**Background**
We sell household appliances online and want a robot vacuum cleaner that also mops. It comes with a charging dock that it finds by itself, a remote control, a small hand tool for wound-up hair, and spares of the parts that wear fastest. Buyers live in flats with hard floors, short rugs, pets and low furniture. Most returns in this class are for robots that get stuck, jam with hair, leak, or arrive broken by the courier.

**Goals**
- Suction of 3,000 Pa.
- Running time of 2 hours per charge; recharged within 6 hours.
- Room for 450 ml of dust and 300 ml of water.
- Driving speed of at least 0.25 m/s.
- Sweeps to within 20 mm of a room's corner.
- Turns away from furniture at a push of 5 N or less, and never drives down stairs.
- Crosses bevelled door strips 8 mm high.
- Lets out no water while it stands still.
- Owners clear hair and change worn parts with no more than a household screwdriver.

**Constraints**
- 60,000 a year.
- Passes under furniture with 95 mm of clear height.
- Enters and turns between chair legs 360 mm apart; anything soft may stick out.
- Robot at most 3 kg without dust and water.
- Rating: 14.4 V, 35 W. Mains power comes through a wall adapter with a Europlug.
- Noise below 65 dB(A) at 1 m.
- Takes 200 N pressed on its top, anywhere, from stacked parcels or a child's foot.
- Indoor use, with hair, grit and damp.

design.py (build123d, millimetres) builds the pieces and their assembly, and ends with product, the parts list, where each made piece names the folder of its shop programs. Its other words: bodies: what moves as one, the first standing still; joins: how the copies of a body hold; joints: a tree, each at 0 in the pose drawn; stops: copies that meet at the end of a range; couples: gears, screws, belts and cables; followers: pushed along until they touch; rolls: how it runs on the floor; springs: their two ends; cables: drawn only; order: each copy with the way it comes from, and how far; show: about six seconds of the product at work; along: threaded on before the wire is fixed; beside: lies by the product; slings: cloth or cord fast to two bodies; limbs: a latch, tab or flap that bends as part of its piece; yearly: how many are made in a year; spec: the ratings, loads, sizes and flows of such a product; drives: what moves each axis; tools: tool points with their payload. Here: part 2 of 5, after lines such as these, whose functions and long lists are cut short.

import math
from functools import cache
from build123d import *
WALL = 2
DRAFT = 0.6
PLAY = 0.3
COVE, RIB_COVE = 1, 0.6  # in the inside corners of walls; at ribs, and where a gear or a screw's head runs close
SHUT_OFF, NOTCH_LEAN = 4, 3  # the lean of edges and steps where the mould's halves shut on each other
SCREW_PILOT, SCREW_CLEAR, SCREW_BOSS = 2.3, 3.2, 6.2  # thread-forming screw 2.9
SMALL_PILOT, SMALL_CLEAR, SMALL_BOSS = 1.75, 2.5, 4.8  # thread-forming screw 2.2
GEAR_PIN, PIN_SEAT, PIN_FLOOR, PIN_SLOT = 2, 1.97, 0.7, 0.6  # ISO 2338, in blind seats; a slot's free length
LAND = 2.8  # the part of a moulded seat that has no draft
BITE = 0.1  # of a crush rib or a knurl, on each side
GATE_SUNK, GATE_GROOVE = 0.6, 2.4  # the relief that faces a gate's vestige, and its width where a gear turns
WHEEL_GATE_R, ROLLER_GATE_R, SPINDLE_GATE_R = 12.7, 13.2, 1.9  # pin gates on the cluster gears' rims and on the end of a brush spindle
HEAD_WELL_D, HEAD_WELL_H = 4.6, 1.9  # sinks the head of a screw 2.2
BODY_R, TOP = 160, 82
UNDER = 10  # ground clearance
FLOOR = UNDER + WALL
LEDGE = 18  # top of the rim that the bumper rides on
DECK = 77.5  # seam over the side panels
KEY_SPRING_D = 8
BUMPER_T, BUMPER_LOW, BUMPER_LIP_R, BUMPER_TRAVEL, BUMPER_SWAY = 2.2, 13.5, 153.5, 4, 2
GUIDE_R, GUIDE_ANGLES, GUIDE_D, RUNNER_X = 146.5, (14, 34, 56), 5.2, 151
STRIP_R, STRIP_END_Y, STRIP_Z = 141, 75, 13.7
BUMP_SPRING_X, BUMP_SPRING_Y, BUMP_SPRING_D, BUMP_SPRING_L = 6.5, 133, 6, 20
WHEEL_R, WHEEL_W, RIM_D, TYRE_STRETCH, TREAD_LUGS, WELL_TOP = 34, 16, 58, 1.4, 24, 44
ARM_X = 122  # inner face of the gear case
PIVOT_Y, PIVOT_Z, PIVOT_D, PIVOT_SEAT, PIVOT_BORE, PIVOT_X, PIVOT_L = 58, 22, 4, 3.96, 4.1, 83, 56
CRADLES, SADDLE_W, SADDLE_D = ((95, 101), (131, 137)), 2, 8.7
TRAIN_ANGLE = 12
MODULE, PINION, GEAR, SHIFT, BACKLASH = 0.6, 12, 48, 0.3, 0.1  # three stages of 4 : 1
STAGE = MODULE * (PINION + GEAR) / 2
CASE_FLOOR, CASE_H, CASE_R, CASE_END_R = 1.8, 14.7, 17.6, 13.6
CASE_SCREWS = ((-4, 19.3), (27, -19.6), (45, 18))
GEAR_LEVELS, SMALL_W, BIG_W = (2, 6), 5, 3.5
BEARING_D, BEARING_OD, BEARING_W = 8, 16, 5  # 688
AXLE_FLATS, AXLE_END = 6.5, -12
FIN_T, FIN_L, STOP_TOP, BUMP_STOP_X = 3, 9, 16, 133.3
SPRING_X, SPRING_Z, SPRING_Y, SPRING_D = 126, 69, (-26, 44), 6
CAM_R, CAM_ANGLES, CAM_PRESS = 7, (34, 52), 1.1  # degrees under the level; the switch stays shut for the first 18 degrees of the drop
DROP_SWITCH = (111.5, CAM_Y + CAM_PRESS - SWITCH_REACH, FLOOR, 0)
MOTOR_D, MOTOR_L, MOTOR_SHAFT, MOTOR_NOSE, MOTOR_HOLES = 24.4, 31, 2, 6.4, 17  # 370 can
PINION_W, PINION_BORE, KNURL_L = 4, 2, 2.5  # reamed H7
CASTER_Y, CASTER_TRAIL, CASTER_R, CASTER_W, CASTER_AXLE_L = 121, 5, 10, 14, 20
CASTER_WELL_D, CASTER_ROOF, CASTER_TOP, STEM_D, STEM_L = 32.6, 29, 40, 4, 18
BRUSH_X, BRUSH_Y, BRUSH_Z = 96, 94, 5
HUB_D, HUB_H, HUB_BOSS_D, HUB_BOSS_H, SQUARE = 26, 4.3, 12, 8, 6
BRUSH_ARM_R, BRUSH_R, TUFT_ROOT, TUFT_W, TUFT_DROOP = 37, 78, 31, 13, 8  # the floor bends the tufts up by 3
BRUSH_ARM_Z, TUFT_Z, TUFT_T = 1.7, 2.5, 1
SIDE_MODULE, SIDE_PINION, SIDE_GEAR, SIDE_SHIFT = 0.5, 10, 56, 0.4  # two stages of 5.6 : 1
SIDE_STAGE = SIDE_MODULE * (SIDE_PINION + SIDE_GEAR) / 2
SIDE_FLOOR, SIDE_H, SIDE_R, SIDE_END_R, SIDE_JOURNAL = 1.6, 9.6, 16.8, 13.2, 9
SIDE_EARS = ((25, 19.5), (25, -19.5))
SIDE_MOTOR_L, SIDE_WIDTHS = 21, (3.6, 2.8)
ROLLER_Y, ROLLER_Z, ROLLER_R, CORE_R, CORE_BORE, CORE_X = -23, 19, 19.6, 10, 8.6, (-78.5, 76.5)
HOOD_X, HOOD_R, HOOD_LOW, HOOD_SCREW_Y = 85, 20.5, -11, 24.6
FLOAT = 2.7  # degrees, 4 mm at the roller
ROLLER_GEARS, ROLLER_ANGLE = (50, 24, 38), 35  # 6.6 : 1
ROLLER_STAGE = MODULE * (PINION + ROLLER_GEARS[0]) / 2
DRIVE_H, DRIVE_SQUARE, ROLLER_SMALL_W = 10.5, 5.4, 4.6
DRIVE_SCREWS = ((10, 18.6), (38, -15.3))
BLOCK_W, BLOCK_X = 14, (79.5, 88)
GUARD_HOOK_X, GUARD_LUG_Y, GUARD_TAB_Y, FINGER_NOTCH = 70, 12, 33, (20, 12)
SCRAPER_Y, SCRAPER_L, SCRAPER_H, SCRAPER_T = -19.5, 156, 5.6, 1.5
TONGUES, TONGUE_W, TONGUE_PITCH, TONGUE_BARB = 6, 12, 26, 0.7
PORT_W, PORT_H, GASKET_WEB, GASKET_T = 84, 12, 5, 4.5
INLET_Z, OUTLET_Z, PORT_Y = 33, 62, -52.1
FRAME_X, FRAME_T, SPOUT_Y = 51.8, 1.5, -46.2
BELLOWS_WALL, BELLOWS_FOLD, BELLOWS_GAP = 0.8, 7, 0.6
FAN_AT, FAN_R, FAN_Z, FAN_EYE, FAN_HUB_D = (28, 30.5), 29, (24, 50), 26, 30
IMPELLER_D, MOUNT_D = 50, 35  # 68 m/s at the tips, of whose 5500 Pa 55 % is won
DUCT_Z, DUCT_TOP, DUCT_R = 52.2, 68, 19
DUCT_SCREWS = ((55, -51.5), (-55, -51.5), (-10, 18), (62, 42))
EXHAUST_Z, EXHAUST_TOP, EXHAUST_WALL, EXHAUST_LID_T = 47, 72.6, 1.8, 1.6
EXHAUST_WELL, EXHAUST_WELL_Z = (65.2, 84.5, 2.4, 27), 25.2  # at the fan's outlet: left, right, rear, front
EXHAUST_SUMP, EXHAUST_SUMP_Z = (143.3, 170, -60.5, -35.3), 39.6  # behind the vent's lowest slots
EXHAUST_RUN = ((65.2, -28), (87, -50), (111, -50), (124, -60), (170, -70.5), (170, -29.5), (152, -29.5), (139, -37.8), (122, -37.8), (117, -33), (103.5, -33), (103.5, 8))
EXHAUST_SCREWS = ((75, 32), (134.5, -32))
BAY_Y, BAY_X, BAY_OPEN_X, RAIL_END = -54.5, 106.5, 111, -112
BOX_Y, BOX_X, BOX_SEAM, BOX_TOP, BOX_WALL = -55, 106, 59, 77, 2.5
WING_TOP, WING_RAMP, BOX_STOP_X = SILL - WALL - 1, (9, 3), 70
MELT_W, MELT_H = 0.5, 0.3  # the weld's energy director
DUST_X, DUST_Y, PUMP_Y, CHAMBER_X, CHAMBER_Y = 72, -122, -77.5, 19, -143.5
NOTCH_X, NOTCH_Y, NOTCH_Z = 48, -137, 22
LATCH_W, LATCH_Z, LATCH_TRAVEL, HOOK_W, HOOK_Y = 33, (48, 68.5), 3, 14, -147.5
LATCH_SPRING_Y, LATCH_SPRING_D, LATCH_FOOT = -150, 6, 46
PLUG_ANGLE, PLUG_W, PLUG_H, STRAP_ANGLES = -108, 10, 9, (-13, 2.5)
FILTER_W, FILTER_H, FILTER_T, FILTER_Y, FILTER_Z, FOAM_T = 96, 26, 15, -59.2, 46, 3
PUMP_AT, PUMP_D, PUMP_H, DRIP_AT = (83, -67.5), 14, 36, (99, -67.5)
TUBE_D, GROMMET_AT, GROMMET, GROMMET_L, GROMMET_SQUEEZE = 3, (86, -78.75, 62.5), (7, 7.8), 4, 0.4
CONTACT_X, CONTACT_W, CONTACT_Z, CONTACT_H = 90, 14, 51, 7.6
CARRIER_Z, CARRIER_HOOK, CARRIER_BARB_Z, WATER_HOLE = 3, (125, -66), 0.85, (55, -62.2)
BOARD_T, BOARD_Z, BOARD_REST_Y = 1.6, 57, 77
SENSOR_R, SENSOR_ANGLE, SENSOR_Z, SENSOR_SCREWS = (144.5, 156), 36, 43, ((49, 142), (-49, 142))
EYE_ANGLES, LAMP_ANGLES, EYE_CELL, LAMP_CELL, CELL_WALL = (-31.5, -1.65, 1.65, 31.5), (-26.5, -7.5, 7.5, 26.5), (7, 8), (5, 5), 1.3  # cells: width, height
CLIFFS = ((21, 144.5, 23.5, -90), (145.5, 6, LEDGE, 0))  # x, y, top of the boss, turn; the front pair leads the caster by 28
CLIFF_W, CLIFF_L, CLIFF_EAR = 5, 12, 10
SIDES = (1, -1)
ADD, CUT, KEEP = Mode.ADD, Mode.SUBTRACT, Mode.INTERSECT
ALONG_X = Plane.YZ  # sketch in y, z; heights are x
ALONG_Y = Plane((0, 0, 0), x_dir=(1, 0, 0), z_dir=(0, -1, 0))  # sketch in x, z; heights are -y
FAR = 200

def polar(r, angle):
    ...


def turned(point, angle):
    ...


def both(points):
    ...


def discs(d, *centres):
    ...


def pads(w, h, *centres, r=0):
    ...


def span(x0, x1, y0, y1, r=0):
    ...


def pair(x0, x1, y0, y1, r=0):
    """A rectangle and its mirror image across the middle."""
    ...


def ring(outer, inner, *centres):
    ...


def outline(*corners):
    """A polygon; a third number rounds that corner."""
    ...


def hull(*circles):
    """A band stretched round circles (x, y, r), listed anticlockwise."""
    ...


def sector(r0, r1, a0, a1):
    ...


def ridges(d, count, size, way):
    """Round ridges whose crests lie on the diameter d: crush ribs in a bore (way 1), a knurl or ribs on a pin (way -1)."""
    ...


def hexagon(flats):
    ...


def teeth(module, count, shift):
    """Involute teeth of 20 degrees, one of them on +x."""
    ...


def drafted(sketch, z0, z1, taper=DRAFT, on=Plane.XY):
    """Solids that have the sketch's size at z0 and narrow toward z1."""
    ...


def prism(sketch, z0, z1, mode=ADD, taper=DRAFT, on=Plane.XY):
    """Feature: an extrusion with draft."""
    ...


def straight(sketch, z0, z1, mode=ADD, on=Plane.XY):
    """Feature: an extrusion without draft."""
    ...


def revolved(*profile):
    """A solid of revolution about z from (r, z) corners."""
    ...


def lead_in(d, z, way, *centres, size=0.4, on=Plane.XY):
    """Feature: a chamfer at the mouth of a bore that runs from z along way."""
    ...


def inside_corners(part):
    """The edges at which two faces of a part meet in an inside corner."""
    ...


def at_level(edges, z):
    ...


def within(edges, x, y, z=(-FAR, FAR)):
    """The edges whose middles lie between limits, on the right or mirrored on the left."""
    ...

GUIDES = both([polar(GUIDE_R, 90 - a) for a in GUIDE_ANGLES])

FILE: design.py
def make_bumper_strip():
    """Its posts float in the chassis' windows and end the bumper's travel; its edge and the cones round the screws ride up a threshold"""
    edge, low = BODY_R - BUMPER_T - PLAY, STRIP_Z - HEAD_WELL_H
    cone = revolved((0, low), (HEAD_WELL_D / 2 + 0.8, low), (5.3, STRIP_Z), (0, STRIP_Z))
    with BuildPart() as strip:
        straight(ring(2 * edge, 2 * STRIP_R) & span(-FAR, FAR, STRIP_END_Y, FAR) - discs(22, *both([(BRUSH_X, BRUSH_Y + BUMPER_TRAVEL / 2)])), STRIP_Z, STRIP_Z + WALL)
        add(revolved((0, STRIP_Z), (edge - 4, STRIP_Z), (edge + 1.4, STRIP_Z + WALL), (0, STRIP_Z + WALL)), mode=KEEP)
        x, y = CLIFFS[0][:2]
        straight(pair(x - CLIFF_L / 2 - BUMPER_SWAY, x + CLIFF_L / 2 + BUMPER_SWAY, 0, y + BUMPER_TRAVEL + 2, 2), STRIP_Z, STRIP_Z + WALL, CUT)  # the cliff sensors look through
        straight(span(-FAR, FAR, edge + PLAY - GATE_SUNK, FAR), STRIP_Z, STRIP_Z + WALL, CUT)  # a flat for the gate
        add([Pos(*at) * cone for at in GUIDES])
        straight(discs(HEAD_WELL_D, *GUIDES), low, STRIP_Z, CUT)
        straight(discs(GUIDE_D, *GUIDES), STRIP_Z + WALL, LEDGE + PLAY)
        prism(discs(SMALL_CLEAR, *GUIDES), LEDGE + PLAY, STRIP_Z, CUT)
    return strip.part


def sensor_cells(grow):
    """The plan and height of a cell round each receiver and emitter, or of the walls round it; z = 0 is the board's top."""
    rear = SENSOR_R[0] + 1.8 - grow
    return [(Rot(0, 0, -a) * span(-w / 2 - grow, w / 2 + grow, rear, BODY_R), high + grow) for angles, (w, high) in ((EYE_ANGLES, EYE_CELL), (LAMP_ANGLES, LAMP_CELL)) for a in angles]


def sensor_rooms():
    return [drafted(plan, 0, high, NOTCH_LEAN)[0] for plan, high in sensor_cells(0)]


def make_sensor_hood():
    """Opaque. Its cells reach the window, so that no emitter shines on a receiver, and part the two homing receivers"""
    front = BODY_R - BUMPER_T - 1.3
    with BuildPart() as hood:
        for plan, high in sensor_cells(CELL_WALL):
            prism(plan, 0, high)
        straight(sector(front - 4, BODY_R, 90 - EYE_ANGLES[-1], 90 + EYE_ANGLES[-1]) + discs(7, *SENSOR_SCREWS), 0, CELL_WALL)
        prism(discs(2 * front), 0, TOP, KEEP)
        add(sensor_rooms(), mode=CUT)
        straight(discs(SMALL_CLEAR, *SENSOR_SCREWS), 0, CELL_WALL, CUT)
    return hood.part


# ---------------------------------------------------------------- wheel modules
# x is forward, y up and z outboard from the case's inner face, about the axle.
def on_train(x, y=0.0):
    return turned((x, y), TRAIN_ANGLE)


def gear_case_plan(inset=0.0):
    mid = (*on_train(2 * STAGE), CASE_R - inset)
    return hull((0, 0, CASE_R - inset), mid, (*on_train(3 * STAGE), CASE_END_R - inset), mid)


CASE_BOSSES = [on_train(*p) for p in CASE_SCREWS]
CASE_PINS = [on_train(STAGE), on_train(2 * STAGE)]
CASE_PIVOT, CASE_TUBE = (PIVOT_Y, PIVOT_Z - WHEEL_R), (CRADLES[0][1] + 0.2 - ARM_X, CRADLES[1][0] - 0.2 - ARM_X)


def ribbed_bore(d, z_mouth, z_bottom):
    """Feature: a drafted bore with six crush ribs for a ring of diameter d."""
    prism(discs(d + 0.1), z_bottom, z_mouth, CUT, -1)
    straight(ridges(d - 2 * BITE, 6, 1, 1), z_bottom - LAND, z_bottom)
    lead_in(d - 2 * BITE, z_bottom - LAND, 1, size=0.13)
    lead_in(d + 0.3, z_mouth, 1, size=0.3)


def bearing_seat(z_mouth, z_floor):
    """Feature: a boss under a case's floor with the seat of a 688 bearing."""
    prism(discs(BEARING_OD + 3.8), 0, z_mouth)
    ribbed_bore(BEARING_OD, z_mouth, z_mouth + BEARING_W)
    straight(discs(BEARING_OD - 2.5), z_mouth, z_floor, CUT)


def gate_groove(r, at, z):
    """Feature: a groove in a cover, in which the gate of the gear under it runs."""
    straight(ring(2 * r + GATE_GROOVE, 2 * r - GATE_GROOVE, at), z, z + GATE_SUNK, CUT)


def motor_seat(at, angle, z0, z1):
    """Feature: holes for a motor's nose and its two screws, square to the gear train."""
    screws = [(at[0] + x, at[1] + y) for x, y in (polar(MOTOR_HOLES / 2, angle + 90 * s) for s in SIDES)]
    straight(discs(MOTOR_NOSE + 0.1, at) + discs(2.7, *screws), z0, z1, CUT)


@cache
def make_right_gear_case():
    pivot, tube, motor = CASE_PIVOT, CASE_TUBE, on_train(3 * STAGE)
    hook = (SPRING_Y[1] + 3, SPRING_Z - WHEEL_R)
    fin = span(pivot[0] - FIN_T / 2, pivot[0] + FIN_T / 2, pivot[1] - FIN_L, pivot[1])
    cam = Pos(*pivot) * sector(PIVOT_D - 1, CAM_R + 0.1, *(180 + a for a in CAM_ANGLES))
    with BuildPart() as case:
        prism(gear_case_plan() + discs(SMALL_BOSS + 0.4, *CASE_BOSSES), 0, CASE_H)
        # leg down to the pivot tube with the fin that ends the drop and the cam that works the switch, and horn for the spring
        straight(hull((*motor, 10), (*pivot, 4)), 0, 3)
        prism(hull((*motor, 1.4), (*pivot, 1.3)), 0, tube[1] - 1)
        for end in tube:
            prism(discs(PIVOT_D + 4.4, pivot), 0, end)
            prism(fin, 0, end - math.copysign(SADDLE_W + PLAY, end))
        prism(cam, 0, DROP_SWITCH[0] - 3 - ARM_X)
        prism(hull((*motor, 6), (*hook, 3)), 0, 4.4)
        prism(discs(2.2, hook), 5, 0, CUT, 1.5)
        prism(gear_case_plan(WALL), CASE_H, CASE_FLOOR, CUT)
        straight(discs(PIVOT_BORE, pivot), *tube, CUT)
        lead_in(PIVOT_BORE, tube[1], -1, pivot)
        bearing_seat(-BEARING_W - 0.5, CASE_FLOOR)
        corners = inside_corners(case.part)
        fillet(at_level(corners, CASE_FLOOR) + at_level(corners, 0).filter_by(lambda e: e.is_closed), RIB_COVE)
        motor_seat(motor, TRAIN_ANGLE, 0, CASE_FLOOR)
        prism(discs(4.8, CASE_PINS[1]), CASE_FLOOR, GEAR_LEVELS[1] - 0.15)
        straight(discs(PIN_SEAT, *CASE_PINS), PIN_FLOOR, GEAR_LEVELS[1], CUT)
        prism(discs(GEAR_PIN + 0.05, CASE_PINS[1]), LAND, GEAR_LEVELS[1], CUT, -2)
        prism(discs(SMALL_PILOT, *CASE_BOSSES), CASE_H, 4, CUT)
    return case.part


@cache
def make_right_gear_cover():
    """One gear pin is pressed into it; the other stands in a slot along the train, which takes up the shrinkage between them."""
    slot = lambda grow: hull(*((*on_train(2 * STAGE + s * PIN_SLOT / 2), GEAR_PIN / 2 + grow) for s in SIDES))
    with BuildPart() as cover:
        straight(gear_case_plan(0.15) + discs(SMALL_BOSS + 0.2, *CASE_BOSSES), CASE_H, CASE_H + CASE_FLOOR)
        straight((gear_case_plan(WALL + 0.1) - gear_case_plan(WALL + 1.3)) - Rot(0, 0, TRAIN_ANGLE) * span(STAGE, 2.8 * STAGE, -FAR, FAR), CASE_H - 1.2, CASE_H)
        prism(discs(4.8, CASE_PINS[0]), CASE_H, GEAR_LEVELS[0] + SMALL_W + BIG_W + 0.15)
        prism(discs(8.6), CASE_H, CASE_H - 3)
        straight(discs(4.8, *CASE_PINS), CASE_H + CASE_FLOOR, CASE_H + CASE_FLOOR + 1)
        straight(discs(PIN_SEAT, CASE_PINS[0]) + slot(0), 0, CASE_H + CASE_FLOOR + 1 - PIN_FLOOR, CUT)
        straight(discs(5.15) + discs(SMALL_CLEAR, *CASE_BOSSES), 0, CASE_H + CASE_FLOOR, CUT)
        lead_in(5.15, CASE_H - 3, 1)
        prism(discs(GEAR_PIN + 0.05, CASE_PINS[0]), CASE_H - 1, GEAR_LEVELS[0], CUT, -2)
        prism(slot(0.3), CASE_H, CASE_H + 0.4, CUT, 45)
        gate_groove(WHEEL_GATE_R, CASE_PINS[1], CASE_H)
    return cover.part


def make_left_gear_case():
    with BuildPart() as case:
        add(mirror(make_right_gear_case(), Plane.XZ, mode=Mode.PRIVATE))
    return case.part


def make_left_gear_cover():
    with BuildPart() as cover:
        add(mirror(make_right_gear_cover(), Plane.XZ, mode=Mode.PRIVATE))
    return cover.part


def cluster_gear(module, small, big, shifts, small_w, big_w):
    with BuildPart() as gear:
        straight(teeth(module, small, shifts[0]), 0, small_w)
        straight(teeth(module, big, shifts[1]), small_w, small_w + big_w)
        straight(ring(module * (big - 8), 5), small_w + big_w - 1.2, small_w + big_w, CUT)
        if small * module > 12:
            prism(ring(module * (small - 7), 5), 0, small_w - 0.5, CUT)
        straight(discs(GEAR_PIN + 0.15), 0, small_w + big_w, CUT)
        lead_in(GEAR_PIN + 0.15, 0, 1, size=0.2)
    return gear.part


def make_wheel_cluster_gear():
    return cluster_gear(MODULE, PINION, GEAR, (SHIFT, -SHIFT), SMALL_W, BIG_W)


def make_axle_gear():
    low, high = GEAR_LEVELS[0] + 0.1, GEAR_LEVELS[0] + SMALL_W - 0.4
    with BuildPart() as gear:
        straight(teeth(MODULE, GEAR, -SHIFT), low, high)
        straight(ring(MODULE * (GEAR - 8), 8), high - 2, high, CUT)
        straight(discs(10), -0.5, low)
        straight(discs(BEARING_D + 0.02), -0.5 - BEARING_W, -0.5)
        prism(hexagon(AXLE_FLATS), -0.5 - BEARING_W, AXLE_END + GATE_SUNK)
        prism(discs(5.1), high, CASE_H + 1.5)
        prism(discs(SCREW_PILOT), AXLE_END, -2, CUT)
        prism(discs(2.8), CASE_H + 1.5, -1, CUT)
    return gear.part


def pinion(module, count, shift):
    with BuildPart() as gear:
        straight(teeth(module, count, shift), 0, PINION_W)
        straight(discs(PINION_BORE), 0, PINION_W, CUT)
    return gear.part


def make_motor_pinion():
    return pinion(MODULE, PINION, SHIFT)


WHEEL_Z = (-1 - WHEEL_W, -1)


def rim_outline(stretch=0.0):
    with BuildSketch() as rim:
        Circle((RIM_D - stretch) / 2)
        with PolarLocations(RIM_D / 2, 6):
            Rectangle(2.4, 3)
    return rim.sketch


def make_wheel_hub():
    with BuildPart() as hub:
        prism(rim_outline(), *WHEEL_Z)
        prism(discs(RIM_D - 2 * WALL - 0.3), WHEEL_Z[1], AXLE_END, CUT)
        straight(discs(RIM_D - 2 * WALL), WHEEL_Z[0], AXLE_END - WALL, CUT)
        # the inner ring overlaps the bearing boss as a labyrinth against hair
        prism(ring(24.4, 21) + discs(10.4), AXLE_END, WHEEL_Z[1] - 0.5)
        straight(discs(12), -0.5 - BEARING_W, 0, CUT)
        for k in range(6):
            prism(Rot(0, 0, 60 * k) * span(11.5, RIM_D / 2 - 1.5, -0.7, 0.7), AXLE_END, WHEEL_Z[1] - 4)
        fillet(at_level(inside_corners(hub.part), AXLE_END - WALL), COVE)
        fillet(inside_corners(hub.part).filter_by(lambda e: (e @ 0.5).Z < WHEEL_Z[1] - 4.5 and math.hypot((e @ 0.5).X, (e @ 0.5).Y) < RIM_D / 2 - 1), RIB_COVE)
        prism(hexagon(AXLE_FLATS + 0.06), -0.5 - BEARING_W, AXLE_END, CUT)
        straight(discs(SCREW_CLEAR), AXLE_END - WALL, AXLE_END, CUT)
    return hub.part


def make_tyre():
    middle = sum(WHEEL_Z) / 2
    with BuildPart() as tyre:
        for end, phase in zip(WHEEL_Z, (0, 180 / TREAD_LUGS)):
            with BuildSketch() as tread:
                Circle(WHEEL_R)
                with PolarLocations(WHEEL_R, TREAD_LUGS, phase - 90 + 90 / TREAD_LUGS):
                    Rectangle(3.4, 2.6, mode=CUT)
            add(drafted(tread.sketch, middle, end))
        prism(rim_outline(TYRE_STRETCH), *WHEEL_Z, CUT)
    return tyre.part


def coil(d, wire, length):
    with BuildPart() as spring:
        straight(ring(d, d - 2 * wire), 0, length)
    return spring.part


# name: outside diameter, wire, fitted length, free length, active coils, ends
SPRINGS = {
    "Wheel spring": (SPRING_D, 0.7, SPRING_Y[1] - SPRING_Y[0], 46, 51, "hooks"),
    "Bumper spring": (BUMP_SPRING_D, 0.4, BUMP_SPRING_L, 26, 10, "closed"),
    "Latch spring": (LATCH_SPRING_D, 0.5, LATCH_FOOT - NOTCH_Z - WALL, 29, 11, "closed"),
    "Key spring": (KEY_SPRING_D, 0.5, DECK + WALL + 1 - BOARD_Z - BOARD_T, 24.5, 8, "closed"),
}


def make_wheel_spring():
    return coil(*SPRINGS["Wheel spring"][:3])


def make_bumper_spring():
    return coil(*SPRINGS["Bumper spring"][:3])


def make_latch_spring():
    return coil(*SPRINGS["Latch spring"][:3])


def make_key_spring():
    return coil(*SPRINGS["Key spring"][:3])


# ---------------------------------------------------------------- caster
FORK_Z, FORK_X = 2 * CASTER_R + 1, CASTER_W / 2 + 3
SLIT_FRONT, AXLE_PLAY, AXLE_RIB_T, AXLE_RIB_W = -0.5, 0.3, 1.4, 3.2  # the slit from the axle's middle; the play at each of its ends


def caster_keyhole():
    """Takes the axle from below. A slit frees the finger behind it, whose barb lets the roller be pulled out for cleaning."""
    way = outline((-1.5, 8), (-1.5, 0.4), (-0.6, -0.85), (-0.6, -1.3), (-1.7, -4), (1.7, -4), (1, -1.3), (1, 0), (SLIT_FRONT, 0), (SLIT_FRONT, 8))
    return Pos(-CASTER_TRAIL, CASTER_R) * (way + discs(GEAR_PIN + 0.06))


def caster_slit(side):
    """The keyhole's rear part, which is open to the side."""
    return drafted(caster_keyhole() & span(-FAR, SLIT_FRONT - CASTER_TRAIL, 0, FAR), side * (CASTER_W / 2 - 1), side * FAR, 0, ALONG_X)[0]


def make_caster_fork():
    seat_end, rib_rear = CASTER_AXLE_L / 2 + AXLE_PLAY, SLIT_FRONT - CASTER_TRAIL
    with BuildPart() as fork:
        prism(pair(CASTER_W / 2 + 0.15, FORK_X + 0.1, -10, 10), FORK_Z, 0)
        # a rib on each cheek shuts the end of the seat, and keeps the axle in
        with BuildPart():
            prism(pair(FORK_X - 1, seat_end + AXLE_RIB_T, -10, rib_rear + AXLE_RIB_W), FORK_Z, 0)
            straight(span(-FAR, FAR, -FAR, rib_rear), 0, FORK_Z, CUT)
        straight(hull((-CASTER_TRAIL, CASTER_R - 0.2, 3), (7, FORK_Z + 1, 2), (-6.7, FORK_Z + 1, 1.5)), -FAR, FAR, KEEP, ALONG_X)
        straight(discs(CASTER_WELL_D - 3), FORK_Z, FORK_Z + WALL)
        prism(discs(STEM_D + 4.4), FORK_Z + WALL, CASTER_ROOF)
        straight(discs(STEM_D - 0.06), FORK_Z, CASTER_ROOF, CUT)
        lead_in(STEM_D - 0.06, CASTER_ROOF, -1)
        straight(caster_keyhole(), -seat_end, seat_end, CUT, ALONG_X)
    return fork.part


def make_caster_roller():
    half = CASTER_W / 2
    with BuildPart() as roller:
        with BuildSketch(Plane.XZ):
            with BuildLine():
                ThreePointArc((CASTER_R - 2.4, -half), (CASTER_R, 0), (CASTER_R - 2.4, half))
                Polyline((CASTER_R - 2.4, half), (0, half), (0, -half), (CASTER_R - 2.4, -half))
            make_face()
        revolve(axis=Axis.Z)
        for s in SIDES:
            prism(ring(2 * CASTER_R - 7.4, 5.6), s * half, s, CUT)
        straight(discs(GEAR_PIN + 0.15), -half, half, CUT)
    return roller.part


STEM_PROFILE = [(0, -STEM_L), (STEM_D / 2 - 0.4, -STEM_L), (STEM_D / 2, 0.6 - STEM_L), (STEM_D / 2, 0), (3.5, 0), (3.5, 1.2), (3.1, 1.6), (0, 1.6)]


def make_caster_stem():
    with BuildPart() as stem:
        add(revolved(*STEM_PROFILE))
    return stem.part


# ---------------------------------------------------------------- side brush drives
# z = 0 is the case's underside, x runs from the spindle to the motor.
def side_case_plan(inset=0.0):
    mid = (SIDE_STAGE, 0, SIDE_R - inset)
    return hull((0, 0, SIDE_R - inset), mid, (2 * SIDE_STAGE, 0, SIDE_END_R - inset), mid)


def side_ears():
    return pads(7, 2 * SIDE_EARS[0][1] + 7, (SIDE_EARS[0][0], 0), r=3.4)


def make_side_gear_case():
    with BuildPart() as case:
        prism(side_case_plan(), SIDE_H - WALL, 0)
        straight(side_case_plan() + side_ears(), SIDE_H - WALL, SIDE_H)
        prism(side_case_plan(SIDE_FLOOR), SIDE_H, SIDE_FLOOR, CUT)
        straight(discs(SIDE_JOURNAL + 4) + discs(4.8, (SIDE_STAGE, 0)), -3, 0)
        corners = inside_corners(case.part)
        fillet(at_level(corners, SIDE_FLOOR) + at_level(corners, 0), SIDE_FLOOR / 2)
        straight(discs(SIDE_JOURNAL + 0.2), -3, SIDE_FLOOR, CUT)
        lead_in(SIDE_JOURNAL + 0.2, SIDE_FLOOR, -1)
        straight(discs(PIN_SEAT, (SIDE_STAGE, 0)), -1.4, SIDE_FLOOR, CUT)
        straight(discs(SCREW_CLEAR, *SIDE_EARS), 0, SIDE_H, CUT)
    return case.part


def make_side_gear_lid():
    with BuildPart() as lid:
        straight(side_case_plan() + side_ears(), SIDE_H, SIDE_H + SIDE_FLOOR)
        straight(side_case_plan(SIDE_FLOOR + 0.1) - side_case_plan(SIDE_FLOOR + 1.3) - span(2 * SIDE_STAGE - 5, 2 * SIDE_STAGE + 6, -FAR, FAR), SIDE_H - 1, SIDE_H)
        straight(discs(4.8, (SIDE_STAGE, 0)), SIDE_H - 1.2, SIDE_H + SIDE_FLOOR + 0.2)
        prism(discs(3), SIDE_H, 1)  # the spindle's upper journal
        straight(discs(GEAR_PIN + 0.05, (SIDE_STAGE, 0)), 0, SIDE_H + SIDE_FLOOR + 0.2 - PIN_FLOOR, CUT)
        straight(discs(SCREW_CLEAR, *SIDE_EARS), 0, SIDE_H + SIDE_FLOOR, CUT)
        motor_seat((2 * SIDE_STAGE, 0), 0, SIDE_H, SIDE_H + SIDE_FLOOR)
    return lid.part


def make_side_cluster_gear():
    return cluster_gear(SIDE_MODULE, SIDE_PINION, SIDE_GEAR, (SIDE_SHIFT, -SIDE_SHIFT), *SIDE_WIDTHS)


def make_side_pinion():
    return pinion(SIDE_MODULE, SIDE_PINION, SIDE_SHIFT)


def make_brush_spindle():
    low, tip = SIDE_FLOOR + 0.15, BRUSH_Z + WALL - LEDGE
    with BuildPart() as spindle:
        straight(teeth(SIDE_MODULE, SIDE_GEAR, -SIDE_SHIFT), low, low + 3.3)
        straight(ring(SIDE_MODULE * (SIDE_GEAR - 8), 7), low + 2, low + 3.3, CUT)
        prism(discs(SIDE_JOURNAL + 0.05), low, tip + HUB_BOSS_H - WALL + 0.1)
        prism(pads(SQUARE, SQUARE, r=0.6), tip + HUB_BOSS_H - WALL + 0.1, tip)
        prism(discs(3.15), low + 3.3, -3.5, CUT)
        prism(discs(SMALL_PILOT), tip, tip + 6, CUT)
    return spindle.part


def bristles(*underside):
    """A bundle of nylon bristles that fans out from its root, its underside through points (r, z)."""
    line = [(TUFT_ROOT, TUFT_Z), (BRUSH_ARM_R + 2, TUFT_Z), *underside]
    with BuildPart() as tuft:
        straight(outline((TUFT_ROOT, -1.2), (BRUSH_ARM_R + 2, -1.2), (BRUSH_R, -TUFT_W / 2), (BRUSH_R + 0.6, 0), (BRUSH_R, TUFT_W / 2), (BRUSH_ARM_R + 2, 1.2), (TUFT_ROOT, 1.2)), -TUFT_DROOP, HUB_H)
        straight(outline(*line, *((r, z + TUFT_T) for r, z in line[::-1])), -TUFT_W, TUFT_W, KEEP, ALONG_Y)
        for s in (-1, 0, 1):
            straight(outline((BRUSH_R - 24, s * 1.5), (BRUSH_R + 1, s * 3.2 - 0.3), (BRUSH_R + 1, s * 3.2 + 0.3)), -TUFT_DROOP, HUB_H, CUT)
    return tuft.part


@cache
def make_tuft():
    return bristles((BRUSH_R + 0.6, -TUFT_DROOP))


def make_pressed_tuft():
    """The same tuft under the robot, as the floor bends it"""
    return bristles((BRUSH_R - 20, -2), (BRUSH_R - 4, -BRUSH_Z), (BRUSH_R + 0.6, -BRUSH_Z))


BRUSH_ARMS = [Rot(0, 0, 120 * k) for k in range(3)]


def make_side_brush():
    """Of a hard TPE. The arms sit high on the hub, and pass between the chassis and the dock's feet."""
    arm = outline((HUB_D / 2 - 1.5, -3), (BRUSH_ARM_R - 8, -2.2), (BRUSH_ARM_R - 7.5, -2.6), (BRUSH_ARM_R, -2.3), (BRUSH_ARM_R, 2.3), (BRUSH_ARM_R - 7.5, 2.6), (BRUSH_ARM_R - 8, 2.2), (HUB_D / 2 - 1.5, 3))
    with BuildPart() as brush:
        prism(discs(HUB_D), 0, HUB_H)
        chamfer(brush.edges().group_by(Axis.Z)[0], BRUSH_ARM_Z)  # clears the dock's feet
        for place in BRUSH_ARMS:
            straight(place * arm, BRUSH_ARM_Z, HUB_H)
        straight(discs(HUB_D - 3.6), WALL, HUB_H, CUT)
        prism(discs(HUB_BOSS_D), WALL, HUB_BOSS_H)
        prism(pads(SQUARE + 0.1, SQUARE + 0.1, r=0.5), HUB_BOSS_H, WALL, CUT)
        straight(discs(SMALL_CLEAR), 0, WALL, CUT)
        straight(discs(1.9, *(polar(SPINDLE_GATE_R, 90 * k) for k in range(4))), WALL - GATE_SUNK, WALL, CUT)  # room for the spindle's gate, whichever way it goes on
        add([place * make_tuft() for place in BRUSH_ARMS], mode=CUT)
    return brush.part


# ---------------------------------------------------------------- roller unit
# The hood, guard and roller lie about the roller's axis. The end plates lie as the wheel cases do: x forward, y up, z outboard.
HOOD_SCREWS = both([(HOOD_SCREW_Y, 0)])
ROLLER_PIVOT = (PIVOT_Y - ROLLER_Y, PIVOT_Z - ROLLER_Z)
SPOUT_Z, SPOUT_END = INLET_Z - ROLLER_Z, SPOUT_Y - ROLLER_Y
GUARD_HOOKS = both([(GUARD_HOOK_X, s * (HOOD_R + WALL)) for s in SIDES])


def hood_section(r, lean, low=HOOD_LOW):
    """An arch of radius r whose legs lean out by lean degrees."""
    x, y = polar(r, DRAFT)
    foot = x + (y - low) * math.tan(math.radians(lean))
    with BuildSketch() as arch:
        with BuildLine():
            ThreePointArc((x, y), (0, r), (-x, y))
            Polyline((-x, y), (-foot, low), (foot, low), (x, y))
        make_face()
    return arch.sketch


def hood_room():
    return drafted(hood_section(HOOD_R, DRAFT, HOOD_LOW - 20), -HOOD_X - 1, HOOD_X + 1, 0, ALONG_X)[0]


def spout_room():
    return drafted(pads(PORT_W, PORT_H, (0, SPOUT_Z)), -SPOUT_END, 2, on=ALONG_Y)[0]


def hood_pilots(side):
    return drafted(discs(SMALL_PILOT, *HOOD_SCREWS), side * HOOD_X, side * (HOOD_X - 6.5), on=ALONG_X)


def make_roller_hood():
    outer, under = HOOD_R + WALL, SPOUT_Z - PORT_H / 2 - WALL
    with BuildPart() as hood:
        straight(hood_section(outer, -DRAFT), -HOOD_X, HOOD_X, on=ALONG_X)
        # suction spout, which takes the bellows' front collar
        prism(span(-PORT_W / 2 - WALL, PORT_W / 2 + WALL, -outer - 0.35, -10), under, HOOD_LOW)
        prism(span(-PORT_W / 2 - WALL, PORT_W / 2 + WALL, SPOUT_END - 1, -6), under, SPOUT_Z + PORT_H / 2 + WALL)
        straight(span(-FAR, FAR, -FAR, SPOUT_END), -FAR, FAR, CUT)
        # screw bosses and the catches of the guard
        for s in SIDES:
            straight(pads(6, SMALL_BOSS, *both([(HOOD_SCREW_Y - 0.6, 0)]), r=2), s * (HOOD_X - 8), s * HOOD_X, on=ALONG_X)
        prism(pads(8, 2, *GUARD_HOOKS), 0, HOOD_LOW)
        add([hood_room(), spout_room(), *hood_pilots(1), *hood_pilots(-1)], mode=CUT)
    return hood.part


def end_plate():
    """Feature: the plate that closes one end of the hood, with its arm and pivot eye."""
    y, z = ROLLER_PIVOT
    arm = outline((HOOD_R - 3, z - 4), (y, z - 4), (y, z + 4), (y - 16, z + 4), (y / 2 + 2, z + 8), (HOOD_R - 3, z + 8))
    straight(hood_section(HOOD_R + WALL, 0) + pads(2 * HOOD_SCREW_Y + SMALL_BOSS + 0.4, 7, r=2.5) + arm, 0, WALL)
    straight(span(2 * HOOD_R + 9, y - 3, z - 0.8, z + 0.8), WALL, WALL + 2.5)
    prism(discs(PIVOT_D + 4.6, ROLLER_PIVOT), 0, CRADLES[0][0] - HOOD_X - 0.2)


def end_plate_holes():
    straight(discs(PIVOT_D + 0.2, ROLLER_PIVOT) + discs(SMALL_CLEAR, *HOOD_SCREWS), 0, DRIVE_H, CUT)
    prism(discs(PIVOT_D + 0.3, ROLLER_PIVOT), LAND, DRIVE_H, CUT, -1)
    lead_in(PIVOT_D + 0.55, CRADLES[0][0] - HOOD_X - 0.2, -1, ROLLER_PIVOT)

def make_roller_end_arm():
    with BuildPart() as arm:
        end_plate()
        end_plate_holes()
        straight(discs(BLOCK_W + 0.3) + span(-BLOCK_W / 2 - 0.15, BLOCK_W / 2 + 0.15, -FAR, 0), 0, WALL, CUT)
    return arm.part


def drive_plan(inset=0.0):
    mid = (*polar(ROLLER_STAGE, ROLLER_ANGLE), 18.8 - inset)
    return hull((0, 0, 14.5 - inset), mid, (*polar(2 * ROLLER_STAGE, ROLLER_ANGLE), CASE_END_R - inset), mid)


DRIVE_BOSSES = [turned(p, ROLLER_ANGLE) for p in DRIVE_SCREWS]
DRIVE_PIN = polar(ROLLER_STAGE, ROLLER_ANGLE)


def make_roller_drive_case():
    with BuildPart() as handed:
        end_plate()
        prism(drive_plan() + discs(SMALL_BOSS + 0.4, *DRIVE_BOSSES), 0, DRIVE_H)
        prism(drive_plan(WALL), DRIVE_H, WALL, CUT)
        fillet(at_level(handed.edges(Select.LAST), WALL), RIB_COVE)
        end_plate_holes()
        bearing_seat(1 - BEARING_W, WALL)
        corners = inside_corners(handed.part)
        fillet(at_level(corners, 0).filter_by(lambda e: e.is_closed), RIB_COVE)
        motor_seat(polar(2 * ROLLER_STAGE, ROLLER_ANGLE), ROLLER_ANGLE, 0, WALL)
        straight(discs(PIN_SEAT, DRIVE_PIN), PIN_FLOOR, WALL, CUT)
        prism(discs(SMALL_PILOT, *DRIVE_BOSSES), DRIVE_H, WALL, CUT)
    with BuildPart() as case:
        add(mirror(handed.part, Plane.XZ, mode=Mode.PRIVATE))
    return case.part


def make_roller_drive_cover():
    with BuildPart() as handed:
        straight(drive_plan(0.1) + discs(SMALL_BOSS + 0.2, *DRIVE_BOSSES), DRIVE_H, DRIVE_H + CASE_FLOOR)
        straight(drive_plan(WALL + 0.1) - drive_plan(WALL + 1.3) - Rot(0, 0, ROLLER_ANGLE) * pads(18, FAR, (ROLLER_STAGE, 0)), DRIVE_H - 1.2, DRIVE_H)
        straight(discs(4.8, DRIVE_PIN), DRIVE_H + CASE_FLOOR, DRIVE_H + CASE_FLOOR + 1.2)
        straight(discs(PIN_SEAT, DRIVE_PIN), DRIVE_H, DRIVE_H + CASE_FLOOR + 1.2 - PIN_FLOOR, CUT)
        gate_groove(ROLLER_GATE_R, DRIVE_PIN, DRIVE_H)
        straight(discs(4.15) + discs(SMALL_CLEAR, *DRIVE_BOSSES), DRIVE_H, DRIVE_H + CASE_FLOOR, CUT)
    with BuildPart() as cover:
        add(mirror(handed.part, Plane.XZ, mode=Mode.PRIVATE))
    return cover.part


def make_roller_cluster_gear():
    return cluster_gear(MODULE, ROLLER_GEARS[1], ROLLER_GEARS[0], (0, -SHIFT), ROLLER_SMALL_W, BIG_W)


def make_roller_gear():
    low, high = WALL + 0.3, WALL + 4.3
    with BuildPart() as gear:
        straight(teeth(MODULE, ROLLER_GEARS[2], 0), low, high)
        straight(ring(MODULE * (ROLLER_GEARS[2] - 8), 8), high - 1.8, high, CUT)
        straight(discs(10), 1, low)
        straight(discs(BEARING_D + 0.02), 1 - BEARING_W, 1)
        prism(pads(DRIVE_SQUARE, DRIVE_SQUARE, r=0.6), 1 - BEARING_W, -9)
        prism(discs(4.1), high, DRIVE_H + 1.6)
        prism(discs(2.4), -9, high - 2.5, CUT)
    return gear.part


def roller_foot(grow=0.0):
    """The T-shaped root of a blade or bristle strip, pointing along +x."""
    return span(CORE_R - 3.6 - grow, CORE_R - 2 + grow, -2 - grow, 2 + grow) + span(CORE_R - 2.5, CORE_R + 0.5, -1 - grow, 1 + grow)


@cache
def core_section():
    return discs(2 * CORE_R) - pads(CORE_BORE, CORE_BORE, r=0.5) - [Rot(0, 0, 90 * k) * roller_foot(0.1) for k in range(4)]


@cache
def blade_section():
    return roller_foot() + outline((CORE_R + 0.5, -1), (ROLLER_R, -0.5), (ROLLER_R, 0.5), (CORE_R + 0.5, 1))


CORE_L = CORE_X[1] - CORE_X[0]


def make_roller_core():
    with BuildPart() as core:
        straight(core_section(), 0, CORE_L)
    return core.part


def make_roller_blade():
    with BuildPart() as blade:
        straight(blade_section(), 0, CORE_L)
    return blade.part


def make_bristle_strip():
    tufts, pitch = 19, 8
    with BuildPart() as strip:
        straight(roller_foot(), 0, CORE_L)
        with BuildSketch() as row:
            with Locations((0, CORE_L / 2)), GridLocations(0, pitch, 1, tufts):
                Polygon((CORE_R, -1.5), (ROLLER_R, -3.2), (ROLLER_R, 3.2), (CORE_R, 1.5), align=None)
        straight(row.sketch, -0.8, 0.8, on=ALONG_Y)
    return strip.part


def hair_shield():
    """Feature: an end cap's disc, and its plug for the core."""
    straight(discs(26), 0, WALL)
    prism(pads(CORE_BORE + 0.12, CORE_BORE + 0.12, r=0.6), 0, -6)


def make_roller_drive_cap():
    with BuildPart() as cap:
        hair_shield()
        prism(pads(DRIVE_SQUARE + 0.25, DRIVE_SQUARE + 0.25, r=0.5), WALL, -4, CUT)
        lead_in(DRIVE_SQUARE + 0.5, WALL, -1, size=0.8)
    return cap.part


def make_roller_idle_cap():
    with BuildPart() as cap:
        hair_shield()
        prism(pads(5, 5, r=0.5), -6, 0, CUT)
        straight(discs(5.4), WALL, WALL + 1)
        straight(discs(3.94), WALL + 1, WALL + 5)
        straight(ridges(4 + 2 * BITE, 6, 0.6, -1), WALL + 1, WALL + 1 + LAND)
    return cap.part


def make_bearing_block():
    """Holds a 684 bearing and drops into the end arm's fork; z runs outboard."""
    with BuildPart() as block:
        prism(discs(BLOCK_W), 0, BLOCK_X[1] - BLOCK_X[0])
        ribbed_bore(9, 0, 4)
        prism(discs(7.4), 4, BLOCK_X[1] - BLOCK_X[0] - WALL, CUT)
    return block.part


def guard_barb_z(y):
    """The rear barbs are square; the front ones have a steep return."""
    return 0.5 if y > 0 else 0.05


def guard_hook_windows():
    """The steel under each barb, whose sides lean; on the outer side it lies against the hook's stem."""
    return [drafted(pads(4.5, 1, (x, y + math.copysign(0.8, y))), guard_barb_z(y), HOOD_LOW - WALL, -NOTCH_LEAN)[0] for x, y in GUARD_HOOKS]


TONGUE_X = [TONGUE_PITCH * (k - (TONGUES - 1) / 2) for k in range(TONGUES)]


def make_roller_guard():
    low, edge = HOOD_LOW - WALL, HOOD_R + WALL
    with BuildPart() as guard:
        straight(span(0.15 - HOOD_X, BLOCK_X[1] + 2.5, -edge - 1.5, edge + 3, 2) + pads(12, 8, *GUARD_HOOKS, r=1.5), low, HOOD_LOW)
        straight(span(-HOOD_X + 4, BLOCK_X[0] - 0.5, -17, 17, 3), low, HOOD_LOW, CUT)
        straight(pads(TONGUE_W, SCRAPER_T + 0.1, *[(x, SCRAPER_Y) for x in TONGUE_X]), low, HOOD_LOW, CUT)
        # saddle and finger that keep the bearing block in its fork
        prism(span(BLOCK_X[0] + 1, BLOCK_X[0] + 3, -4, 4), HOOD_LOW, -BLOCK_W / 2)
        prism(span(BLOCK_X[1] + 0.1, BLOCK_X[1] + 2.1, -4, 4), HOOD_LOW, -1)
        # four lugs between the end plates locate the guard, and with it the roller on its drive
        prism(pads(1.6, 5, *both([(HOOD_X - 0.95, s * GUARD_LUG_Y) for s in SIDES])), HOOD_LOW, HOOD_LOW + 4.5)
        # four snap hooks; pulling two finger tabs down tilts the front ones off their catches
        straight(pair(GUARD_HOOK_X - 6, GUARD_HOOK_X + 6, edge, GUARD_TAB_Y, 2), low, HOOD_LOW)
        for (x, y), window in zip(GUARD_HOOKS, guard_hook_windows()):
            s, barb = math.copysign(1, y), guard_barb_z(y)
            stem = (1.05, 0.05), (1.2, HOOD_LOW), (2.7, HOOD_LOW), (2.5, 2.9), (1.5, 2.9)
            for corners, wide in ((stem, 6), ((*stem, (0.4, barb + 0.3), (0.4, barb)), 4.6)):
                add(drafted(outline(*((y + s * dy, z) for dy, z in corners)), x - 4, x + 4, 0, ALONG_X)[0] & drafted(pads(wide, 8, (x, y)), HOOD_LOW, 4)[0])
            add(window & drafted(span(-FAR, FAR, 0, y + s * 1.2), low, HOOD_LOW, 0)[0], mode=CUT)
    return guard.part


def flat(sketch, thickness):
    with BuildPart() as sheet:
        straight(sketch, 0, thickness)
    return sheet.part


def make_scraper():
    """Its barbed tongues are pulled through the guard's slots; y = 0 is the shoulder under the guard."""
    half = TONGUE_W / 2
    flank = [(half - 0.1, 0), (half - 0.1, WALL), (half + TONGUE_BARB, WALL), (half + TONGUE_BARB, WALL + 0.6), (half - 0.8, WALL + 3)]
    tongue = outline(*flank, *((-x, y) for x, y in flank[::-1]))
    return flat(span(-SCRAPER_L / 2, SCRAPER_L / 2, -SCRAPER_H, 0) + [Pos(x, 0) * tongue for x in TONGUE_X], SCRAPER_T)


def make_port_frame():
    """Stands in the bay's wall and carries the inlet's gasket, so that no seal rubs when the roller floats; the origin is the port's middle."""
    return flat(span(-FRAME_X, FRAME_X, FLOOR - INLET_Z, DUCT_Z - 0.1 - INLET_Z, 1) - pads(PORT_W, PORT_H), FRAME_T)


BELLOWS_Z, BELLOWS_L = (FRAME_T + BELLOWS_GAP, SPOUT_Y - PORT_Y - BELLOWS_GAP), SPOUT_Y - PORT_Y + 2


def bellows_body(depth, beyond):
    """The bellows' outside, or the room depth inside it, which runs on beyond its ends."""
    fold, z0, z1 = BELLOWS_FOLD - depth, BELLOWS_Z[0] + depth, BELLOWS_Z[1] - depth
    with BuildPart() as body:
        straight(pads(PORT_W + 2 * fold, PORT_H + 2 * fold, r=fold), z0, z1)
        fillet(body.edges().filter_by(Plane.XY), (z1 - z0) / 2 - 0.1)
        straight(pads(PORT_W - 2 * depth, PORT_H - 2 * depth), -beyond, BELLOWS_L + beyond)
    return body.part


def make_port_bellows():
    """One deep fold, which rolls as the spout rises; a collar is bonded into the port frame, and one into the spout."""
    with BuildPart() as bellows:
        add(bellows_body(0, 0))
        add(bellows_body(BELLOWS_WALL, 1), mode=CUT)
    return bellows.part


# ---------------------------------------------------------------- air duct
def duct_plan(inset=0.0):
    corner, x, y = 5 - inset, PORT_W / 2 + WALL - 5.1, PORT_Y + 9
    return hull((-x, y, corner), (x, y, corner), (*FAN_AT, DUCT_R - inset)) + span(-PORT_W / 2 - WALL + inset, PORT_W / 2 + WALL - inset, PORT_Y + inset, y)


def duct_mouth():
    return drafted(span(-PORT_W / 2 + 0.3, PORT_W / 2 - 0.3, PORT_Y - 3, PORT_Y + 3), DUCT_TOP, OUTLET_Z - PORT_H / 2)


def make_duct():
    flange = PORT_W / 2 + GASKET_WEB
    roots = ((PORT_W / 2, PORT_Y + 3.2), (-PORT_W / 2, PORT_Y + 3.2), (10, 10), FAN_AT)
    hood_top = ROLLER_Z + HOOD_R + WALL + (PIVOT_Y - ROLLER_Y) * math.sin(math.radians(FLOAT))
    with BuildPart() as duct:
        prism(duct_plan() + span(-flange, flange, PORT_Y, PORT_Y + WALL), DUCT_Z, DUCT_TOP)
        for at, root in zip(DUCT_SCREWS, roots):
            straight(hull((*at, 3), (*root, 3.1 if at[1] < 0 else 9)), DUCT_Z, DUCT_Z + WALL)
        prism(span(-10, 10, ROLLER_Y - 1.5, ROLLER_Y + 0.5), DUCT_Z, hood_top)  # ends the roller's float
        straight(pads(PORT_W - 4, 1.5, (0, PORT_Y + FRAME_T + 0.85)), DUCT_Z - 2.7, DUCT_Z)  # backs the port frame
        prism(duct_plan(WALL), DUCT_TOP, DUCT_Z + WALL, CUT)
        fillet(within(at_level(inside_corners(duct.part), DUCT_Z + WALL), (-1, FAR), (PORT_Y + 0.5, FAR)), RIB_COVE)
        add(duct_mouth(), mode=CUT)
        straight(discs(FAN_EYE, FAN_AT) + discs(SMALL_CLEAR, *DUCT_SCREWS), DUCT_Z, DUCT_Z + WALL, CUT)
    return duct.part


def make_duct_lid():
    flange = span(-PORT_W / 2 - GASKET_WEB, PORT_W / 2 + GASKET_WEB, PORT_Y + 0.15, PORT_Y + WALL)
    with BuildPart() as lid:
        prism(duct_plan(0.15) + flange, DUCT_TOP, DUCT_TOP + WALL)
        prism(flange, DUCT_TOP, OUTLET_Z + PORT_H / 2 + GASKET_WEB)
        straight(duct_plan(WALL + 0.1) - duct_plan(WALL + 1.3) - span(-FAR, FAR, -FAR, PORT_Y + 12), DUCT_TOP - 1.2, DUCT_TOP)
    return lid.part


def exhaust_plan(inset):
    """From the fan's outlet, inboard of the right wheel and behind it, out through the body's wall."""
    left, right, _, front = EXHAUST_WELL
    with BuildSketch() as plan:
        add(outline((right, front), (left, front), *EXHAUST_RUN))
        offset(amount=-inset, kind=Kind.INTERSECTION)
    return plan.sketch


def exhaust_pocket(pocket, inset):
    left, right, rear, front = pocket
    return span(left + inset, right - inset, rear + inset, front - inset)


def exhaust_sump():
    return drafted(exhaust_pocket(EXHAUST_SUMP, EXHAUST_WALL), EXHAUST_Z + EXHAUST_WALL, EXHAUST_SUMP_Z + EXHAUST_WALL, NOTCH_LEAN)[0]


def exhaust_inlet():
    """Faces the fan's outlet."""
    window = span(EXHAUST_WELL[2] + EXHAUST_WALL + 0.4, FAN_AT[1] - 9.5, EXHAUST_WELL_Z + EXHAUST_WALL + 0.2, FAN_Z[1] - 1.5)
    return drafted(window, 0, EXHAUST_WELL[0] + EXHAUST_WALL + 0.5, 0, ALONG_X)[0]


EXHAUST_MOUTH_D = 2 * (BODY_R - WALL - 0.1)


def make_exhaust_duct():
    """Leads the fan's air to the right panel's vent, so that none blows at the floor."""
    floor, mouth = EXHAUST_Z + EXHAUST_WALL, discs(EXHAUST_MOUTH_D)
    with BuildPart() as duct:
        prism(exhaust_plan(0) & mouth, EXHAUST_Z, EXHAUST_TOP)
        prism(exhaust_pocket(EXHAUST_WELL, 0), EXHAUST_Z, EXHAUST_WELL_Z)
        prism(exhaust_pocket(EXHAUST_SUMP, 0) & mouth, EXHAUST_Z, EXHAUST_SUMP_Z)
        for x, y in EXHAUST_SCREWS:
            straight(hull((x, y, 3), (x, y - 6, 3.1)), EXHAUST_Z, floor)
        prism(exhaust_plan(EXHAUST_WALL), floor, EXHAUST_TOP, CUT, -DRAFT)
        prism(exhaust_pocket(EXHAUST_WELL, EXHAUST_WALL), floor, EXHAUST_WELL_Z + EXHAUST_WALL, CUT)
        add(exhaust_sump(), mode=CUT)
        corners = inside_corners(duct.part)
        fillet(corners - at_level(corners, EXHAUST_Z), EXHAUST_WALL / 2)
        add(exhaust_inlet(), mode=CUT)
        straight(discs(SMALL_CLEAR, *EXHAUST_SCREWS), EXHAUST_Z, floor, CUT)
    return duct.part


def make_exhaust_lid():
    lip = (exhaust_plan(EXHAUST_WALL - 0.1) - exhaust_plan(EXHAUST_WALL + 1.1)) & discs(EXHAUST_MOUTH_D - 12)
    with BuildPart() as lid:
        straight(exhaust_plan(0.25) & discs(EXHAUST_MOUTH_D), EXHAUST_TOP, EXHAUST_TOP + EXHAUST_LID_T)
        straight(lip, EXHAUST_TOP - 1.2, EXHAUST_TOP)
    return lid.part


def make_port_gasket():
    return flat(pads(PORT_W + 2 * GASKET_WEB, PORT_H + 2 * GASKET_WEB, r=2) - pads(PORT_W, PORT_H, r=1), GASKET_T)


def make_fan_gasket():
    return flat(ring(2 * DUCT_R - 1, FAN_EYE), 3)


def make_fan_mount():
    """A rubber cup round the fan's motor; z = 0 is the volute's underside."""
    with BuildPart() as mount:
        straight(discs(MOUNT_D + 5), -WALL, 0)
        prism(discs(MOUNT_D + 0.1), -WALL, -9)
        prism(discs(FAN_HUB_D - 0.2), 0, -9, CUT)
    return mount.part


# ---------------------------------------------------------------- rear box
def wall_lines(x0, x1, y0, y1, thin):
    return span(x0 + thin, x1 - thin, y0 + thin, y1 - thin)


def box_shell():
    """The plan of the box's front and side walls."""
    return span(-BOX_X, BOX_X, -FAR, BOX_Y) - span(BOX_WALL - BOX_X, BOX_X - BOX_WALL, -2 * FAR, BOX_Y - BOX_WALL)


def box_partitions(thin):
    """They part the dust chamber and the pump's dry corner from the water tank."""
    walls = wall_lines(-DUST_X - BOX_WALL, DUST_X + BOX_WALL, DUST_Y - BOX_WALL, BOX_Y - 0.5, thin) - wall_lines(-DUST_X, DUST_X, DUST_Y, 0, -thin)
    return walls + wall_lines(DUST_X + 0.5, BOX_X - 0.5, PUMP_Y - BOX_WALL, PUMP_Y, thin)


def latch_chamber(thin):
    return wall_lines(-CHAMBER_X - 2.2, CHAMBER_X + 2.2, -FAR, CHAMBER_Y + 2.2, thin) - wall_lines(-CHAMBER_X, CHAMBER_X, -2 * FAR, CHAMBER_Y, -thin)


def box_skin(depth, z):
    """The round rear face, or a surface depth inside it, from the seam to z."""
    return drafted(discs(2 * (BODY_R - depth)), BOX_SEAM, z)[0]


def tub_windows():
    """Notches in the tub's rim for the latch, the air outlet and the pump's contacts."""
    latch = drafted(span(-LATCH_W / 2 - 0.4, LATCH_W / 2 + 0.4, -BODY_R - 1, -BODY_R + 4), BOX_SEAM, LATCH_Z[0] - LATCH_TRAVEL)
    outlet = drafted(pads(PORT_W, 6, (0, BOX_Y - 1)), BOX_SEAM, OUTLET_Z - PORT_H / 2)
    return latch + outlet + drafted(pads(CONTACT_W + 0.1, 6, (CONTACT_X, BOX_Y - 1)), BOX_SEAM, CONTACT_Z)


def tub_inlet():
    return drafted(pads(PORT_W, PORT_H, (0, INLET_Z)), -BOX_Y - 0.5, -BOX_Y + BOX_WALL, on=ALONG_Y)[0]


def tub_limits():
    """The room of the low wings, whose noses ramp in under the chassis' shelves, and that of the body between the side panels."""
    nose = outline((BOX_Y, 0), (BOX_Y, WING_TOP - WING_RAMP[1]), (BOX_Y - WING_RAMP[0], WING_TOP), (-FAR, WING_TOP), (-FAR, 0))
    wings = drafted(span(-FAR, FAR, -FAR, BOX_Y), UNDER, WING_TOP)[0] & drafted(nose, -FAR, FAR, 0, ALONG_X)[0]
    return [wings.solid(), *drafted(span(-BAY_OPEN_X + 0.1, BAY_OPEN_X - 0.1, -FAR, BOX_Y - WING_RAMP[0]), WING_TOP, BOX_SEAM)]


def weld_lines():
    """The foot of the energy director, along the middle of each wall that meets the lid."""
    thin, rear = (BOX_WALL - MELT_W) / 2, 2 * BODY_R - WALL
    line = lambda x, y0, y1: span(thin - x, x - thin, y0 + thin, y1 - thin)
    shell = line(BOX_X, -FAR, BOX_Y) & discs(rear + MELT_W)
    hollow = span(MELT_W + thin - BOX_X, BOX_X - thin - MELT_W, -FAR, BOX_Y - thin - MELT_W) & discs(rear - MELT_W)
    partitions = line(DUST_X + BOX_WALL, DUST_Y - BOX_WALL, 0) - wall_lines(-DUST_X, DUST_X, DUST_Y, FAR, -thin) + wall_lines(DUST_X, FAR, PUMP_Y - BOX_WALL, PUMP_Y, thin)
    return shell - (hollow - partitions - latch_chamber(thin - 0.15))


def make_box_tub():
    wings, body = tub_limits()
    notch = span(-NOTCH_X, NOTCH_X, -FAR, NOTCH_Y)
    half, filter_back = FILTER_W / 2, FILTER_Y - FILTER_T + (FILTER_Z - FLOOR) * math.tan(math.radians(DRAFT))
    with BuildPart() as tub:
        # round rear wall, which runs on as two low wings under the side panels
        add(box_skin(0, UNDER))
        add(box_skin(WALL, FLOOR), mode=CUT)
        add(wings.fuse(body), mode=KEEP)
        with BuildPart():
            prism(box_shell(), UNDER, BOX_SEAM)
            prism(box_partitions(0), UNDER + 1, BOX_SEAM)
            prism(span(-NOTCH_X - WALL, NOTCH_X + WALL, -FAR, NOTCH_Y + WALL), UNDER + 1, NOTCH_Z + WALL)
            prism(latch_chamber(0), NOTCH_Z + WALL, BOX_SEAM)
            add(box_skin(1, UNDER), mode=KEEP)
        prism(notch, UNDER, NOTCH_Z, CUT)
        straight(span(-FAR, FAR, -FAR, 0), BOX_SEAM - MELT_H, BOX_SEAM, CUT)
        # guides of the filter, seat of the pump, peg of the latch spring
        prism(pair(half, half + 2.6, filter_back - 1.5, BOX_Y - 1.5), FLOOR, BOX_SEAM - MELT_H)
        prism(pair(half - 5.5, half + 2.6, filter_back - 2.6, filter_back) + pair(half, half + 2.6, filter_back - 1, filter_back + 5), FLOOR, FILTER_Z + FILTER_H - 1)
        prism(pair(half - 5.3, half - 3.4, filter_back - 1, BOX_Y - 1.5), FLOOR, FILTER_Z)
        # the inside corners are rounded, but for those that guide the latch and the filter
        corners = inside_corners(tub.part)
        corners -= within(corners, (-1, CHAMBER_X + 1), (-FAR, CHAMBER_Y + 1), (LATCH_FOOT - 10, FAR))
        corners -= within(corners, (half - 6, half + 1), (filter_back - 1, filter_back + 1), (LEDGE, FAR)) + within(corners, (half - 1, half + 1), (filter_back, 0), (LEDGE, FAR))
        fillet(corners, COVE)
        straight(pair(BOX_X - 1, FAR, BOX_Y - WALL, BOX_Y - 0.1) & discs(2 * BODY_R - 3), FLOOR, FLOOR + 2)
        prism(weld_lines(), BOX_SEAM - MELT_H, BOX_SEAM, taper=30)  # a ridge on the rim melts in the ultrasonic weld
        straight(ring(PUMP_D + 3.4, PUMP_D + 0.2, PUMP_AT) + span(DUST_X + 1, PUMP_AT[0] - PUMP_D / 2 - 0.4, PUMP_AT[1] - 4, PUMP_AT[1] + 4), FLOOR, FLOOR + LAND)
        prism(discs(LATCH_SPRING_D - 1.6, (0, LATCH_SPRING_Y)), NOTCH_Z + WALL, LATCH_FOOT - LATCH_TRAVEL)
        add([*tub_windows(), tub_inlet()], mode=CUT)
        straight(discs(3.2, DRIP_AT) + pads(3, 8.6, *both([CARRIER_HOOK])), UNDER, FLOOR, CUT)
    return tub.part


def lid_windows():
    """Notches in the lid's rim for the latch, the air outlet, the filler with its plug's flap, and the suction tube's grommet."""
    latch = drafted(span(-LATCH_W / 2 - 0.4, LATCH_W / 2 + 0.4, -BODY_R - 1, -BODY_R + 4), BOX_SEAM, LATCH_Z[1] + PLAY)
    outlet = drafted(pads(PORT_W, 6, (0, BOX_Y - 1)), BOX_SEAM, OUTLET_Z + PORT_H / 2, NOTCH_LEAN)
    filler = sector(BODY_R - 0.9, BODY_R + 1, *STRAP_ANGLES) + span(BODY_R - 3, BODY_R, -PLUG_W / 2, PLUG_W / 2)
    tube = drafted(pads(GROMMET[0] - 2 * GROMMET_SQUEEZE, 5, GROMMET_AT[:2]), BOX_SEAM, BOX_SEAM + GROMMET[1] - 2 * GROMMET_SQUEEZE)
    return latch + outlet + tube + drafted(Rot(0, 0, PLUG_ANGLE) * filler, BOX_SEAM, BOX_SEAM + PLUG_H)


DUST_OPENING = (-DUST_X - 0.2, DUST_X + 0.2, DUST_Y - 0.2, BOX_Y - BOX_WALL + 0.2)
DUST_LID_T, DUST_LID_BEVEL, SEAL_OUT = 1.5, 30, 1.15


def dust_plan(grow):
    x0, x1, y0, y1 = DUST_OPENING
    return span(x0 - grow, x1 + grow, y0 - grow, y1 + grow, max(grow + 0.15, 0.5))
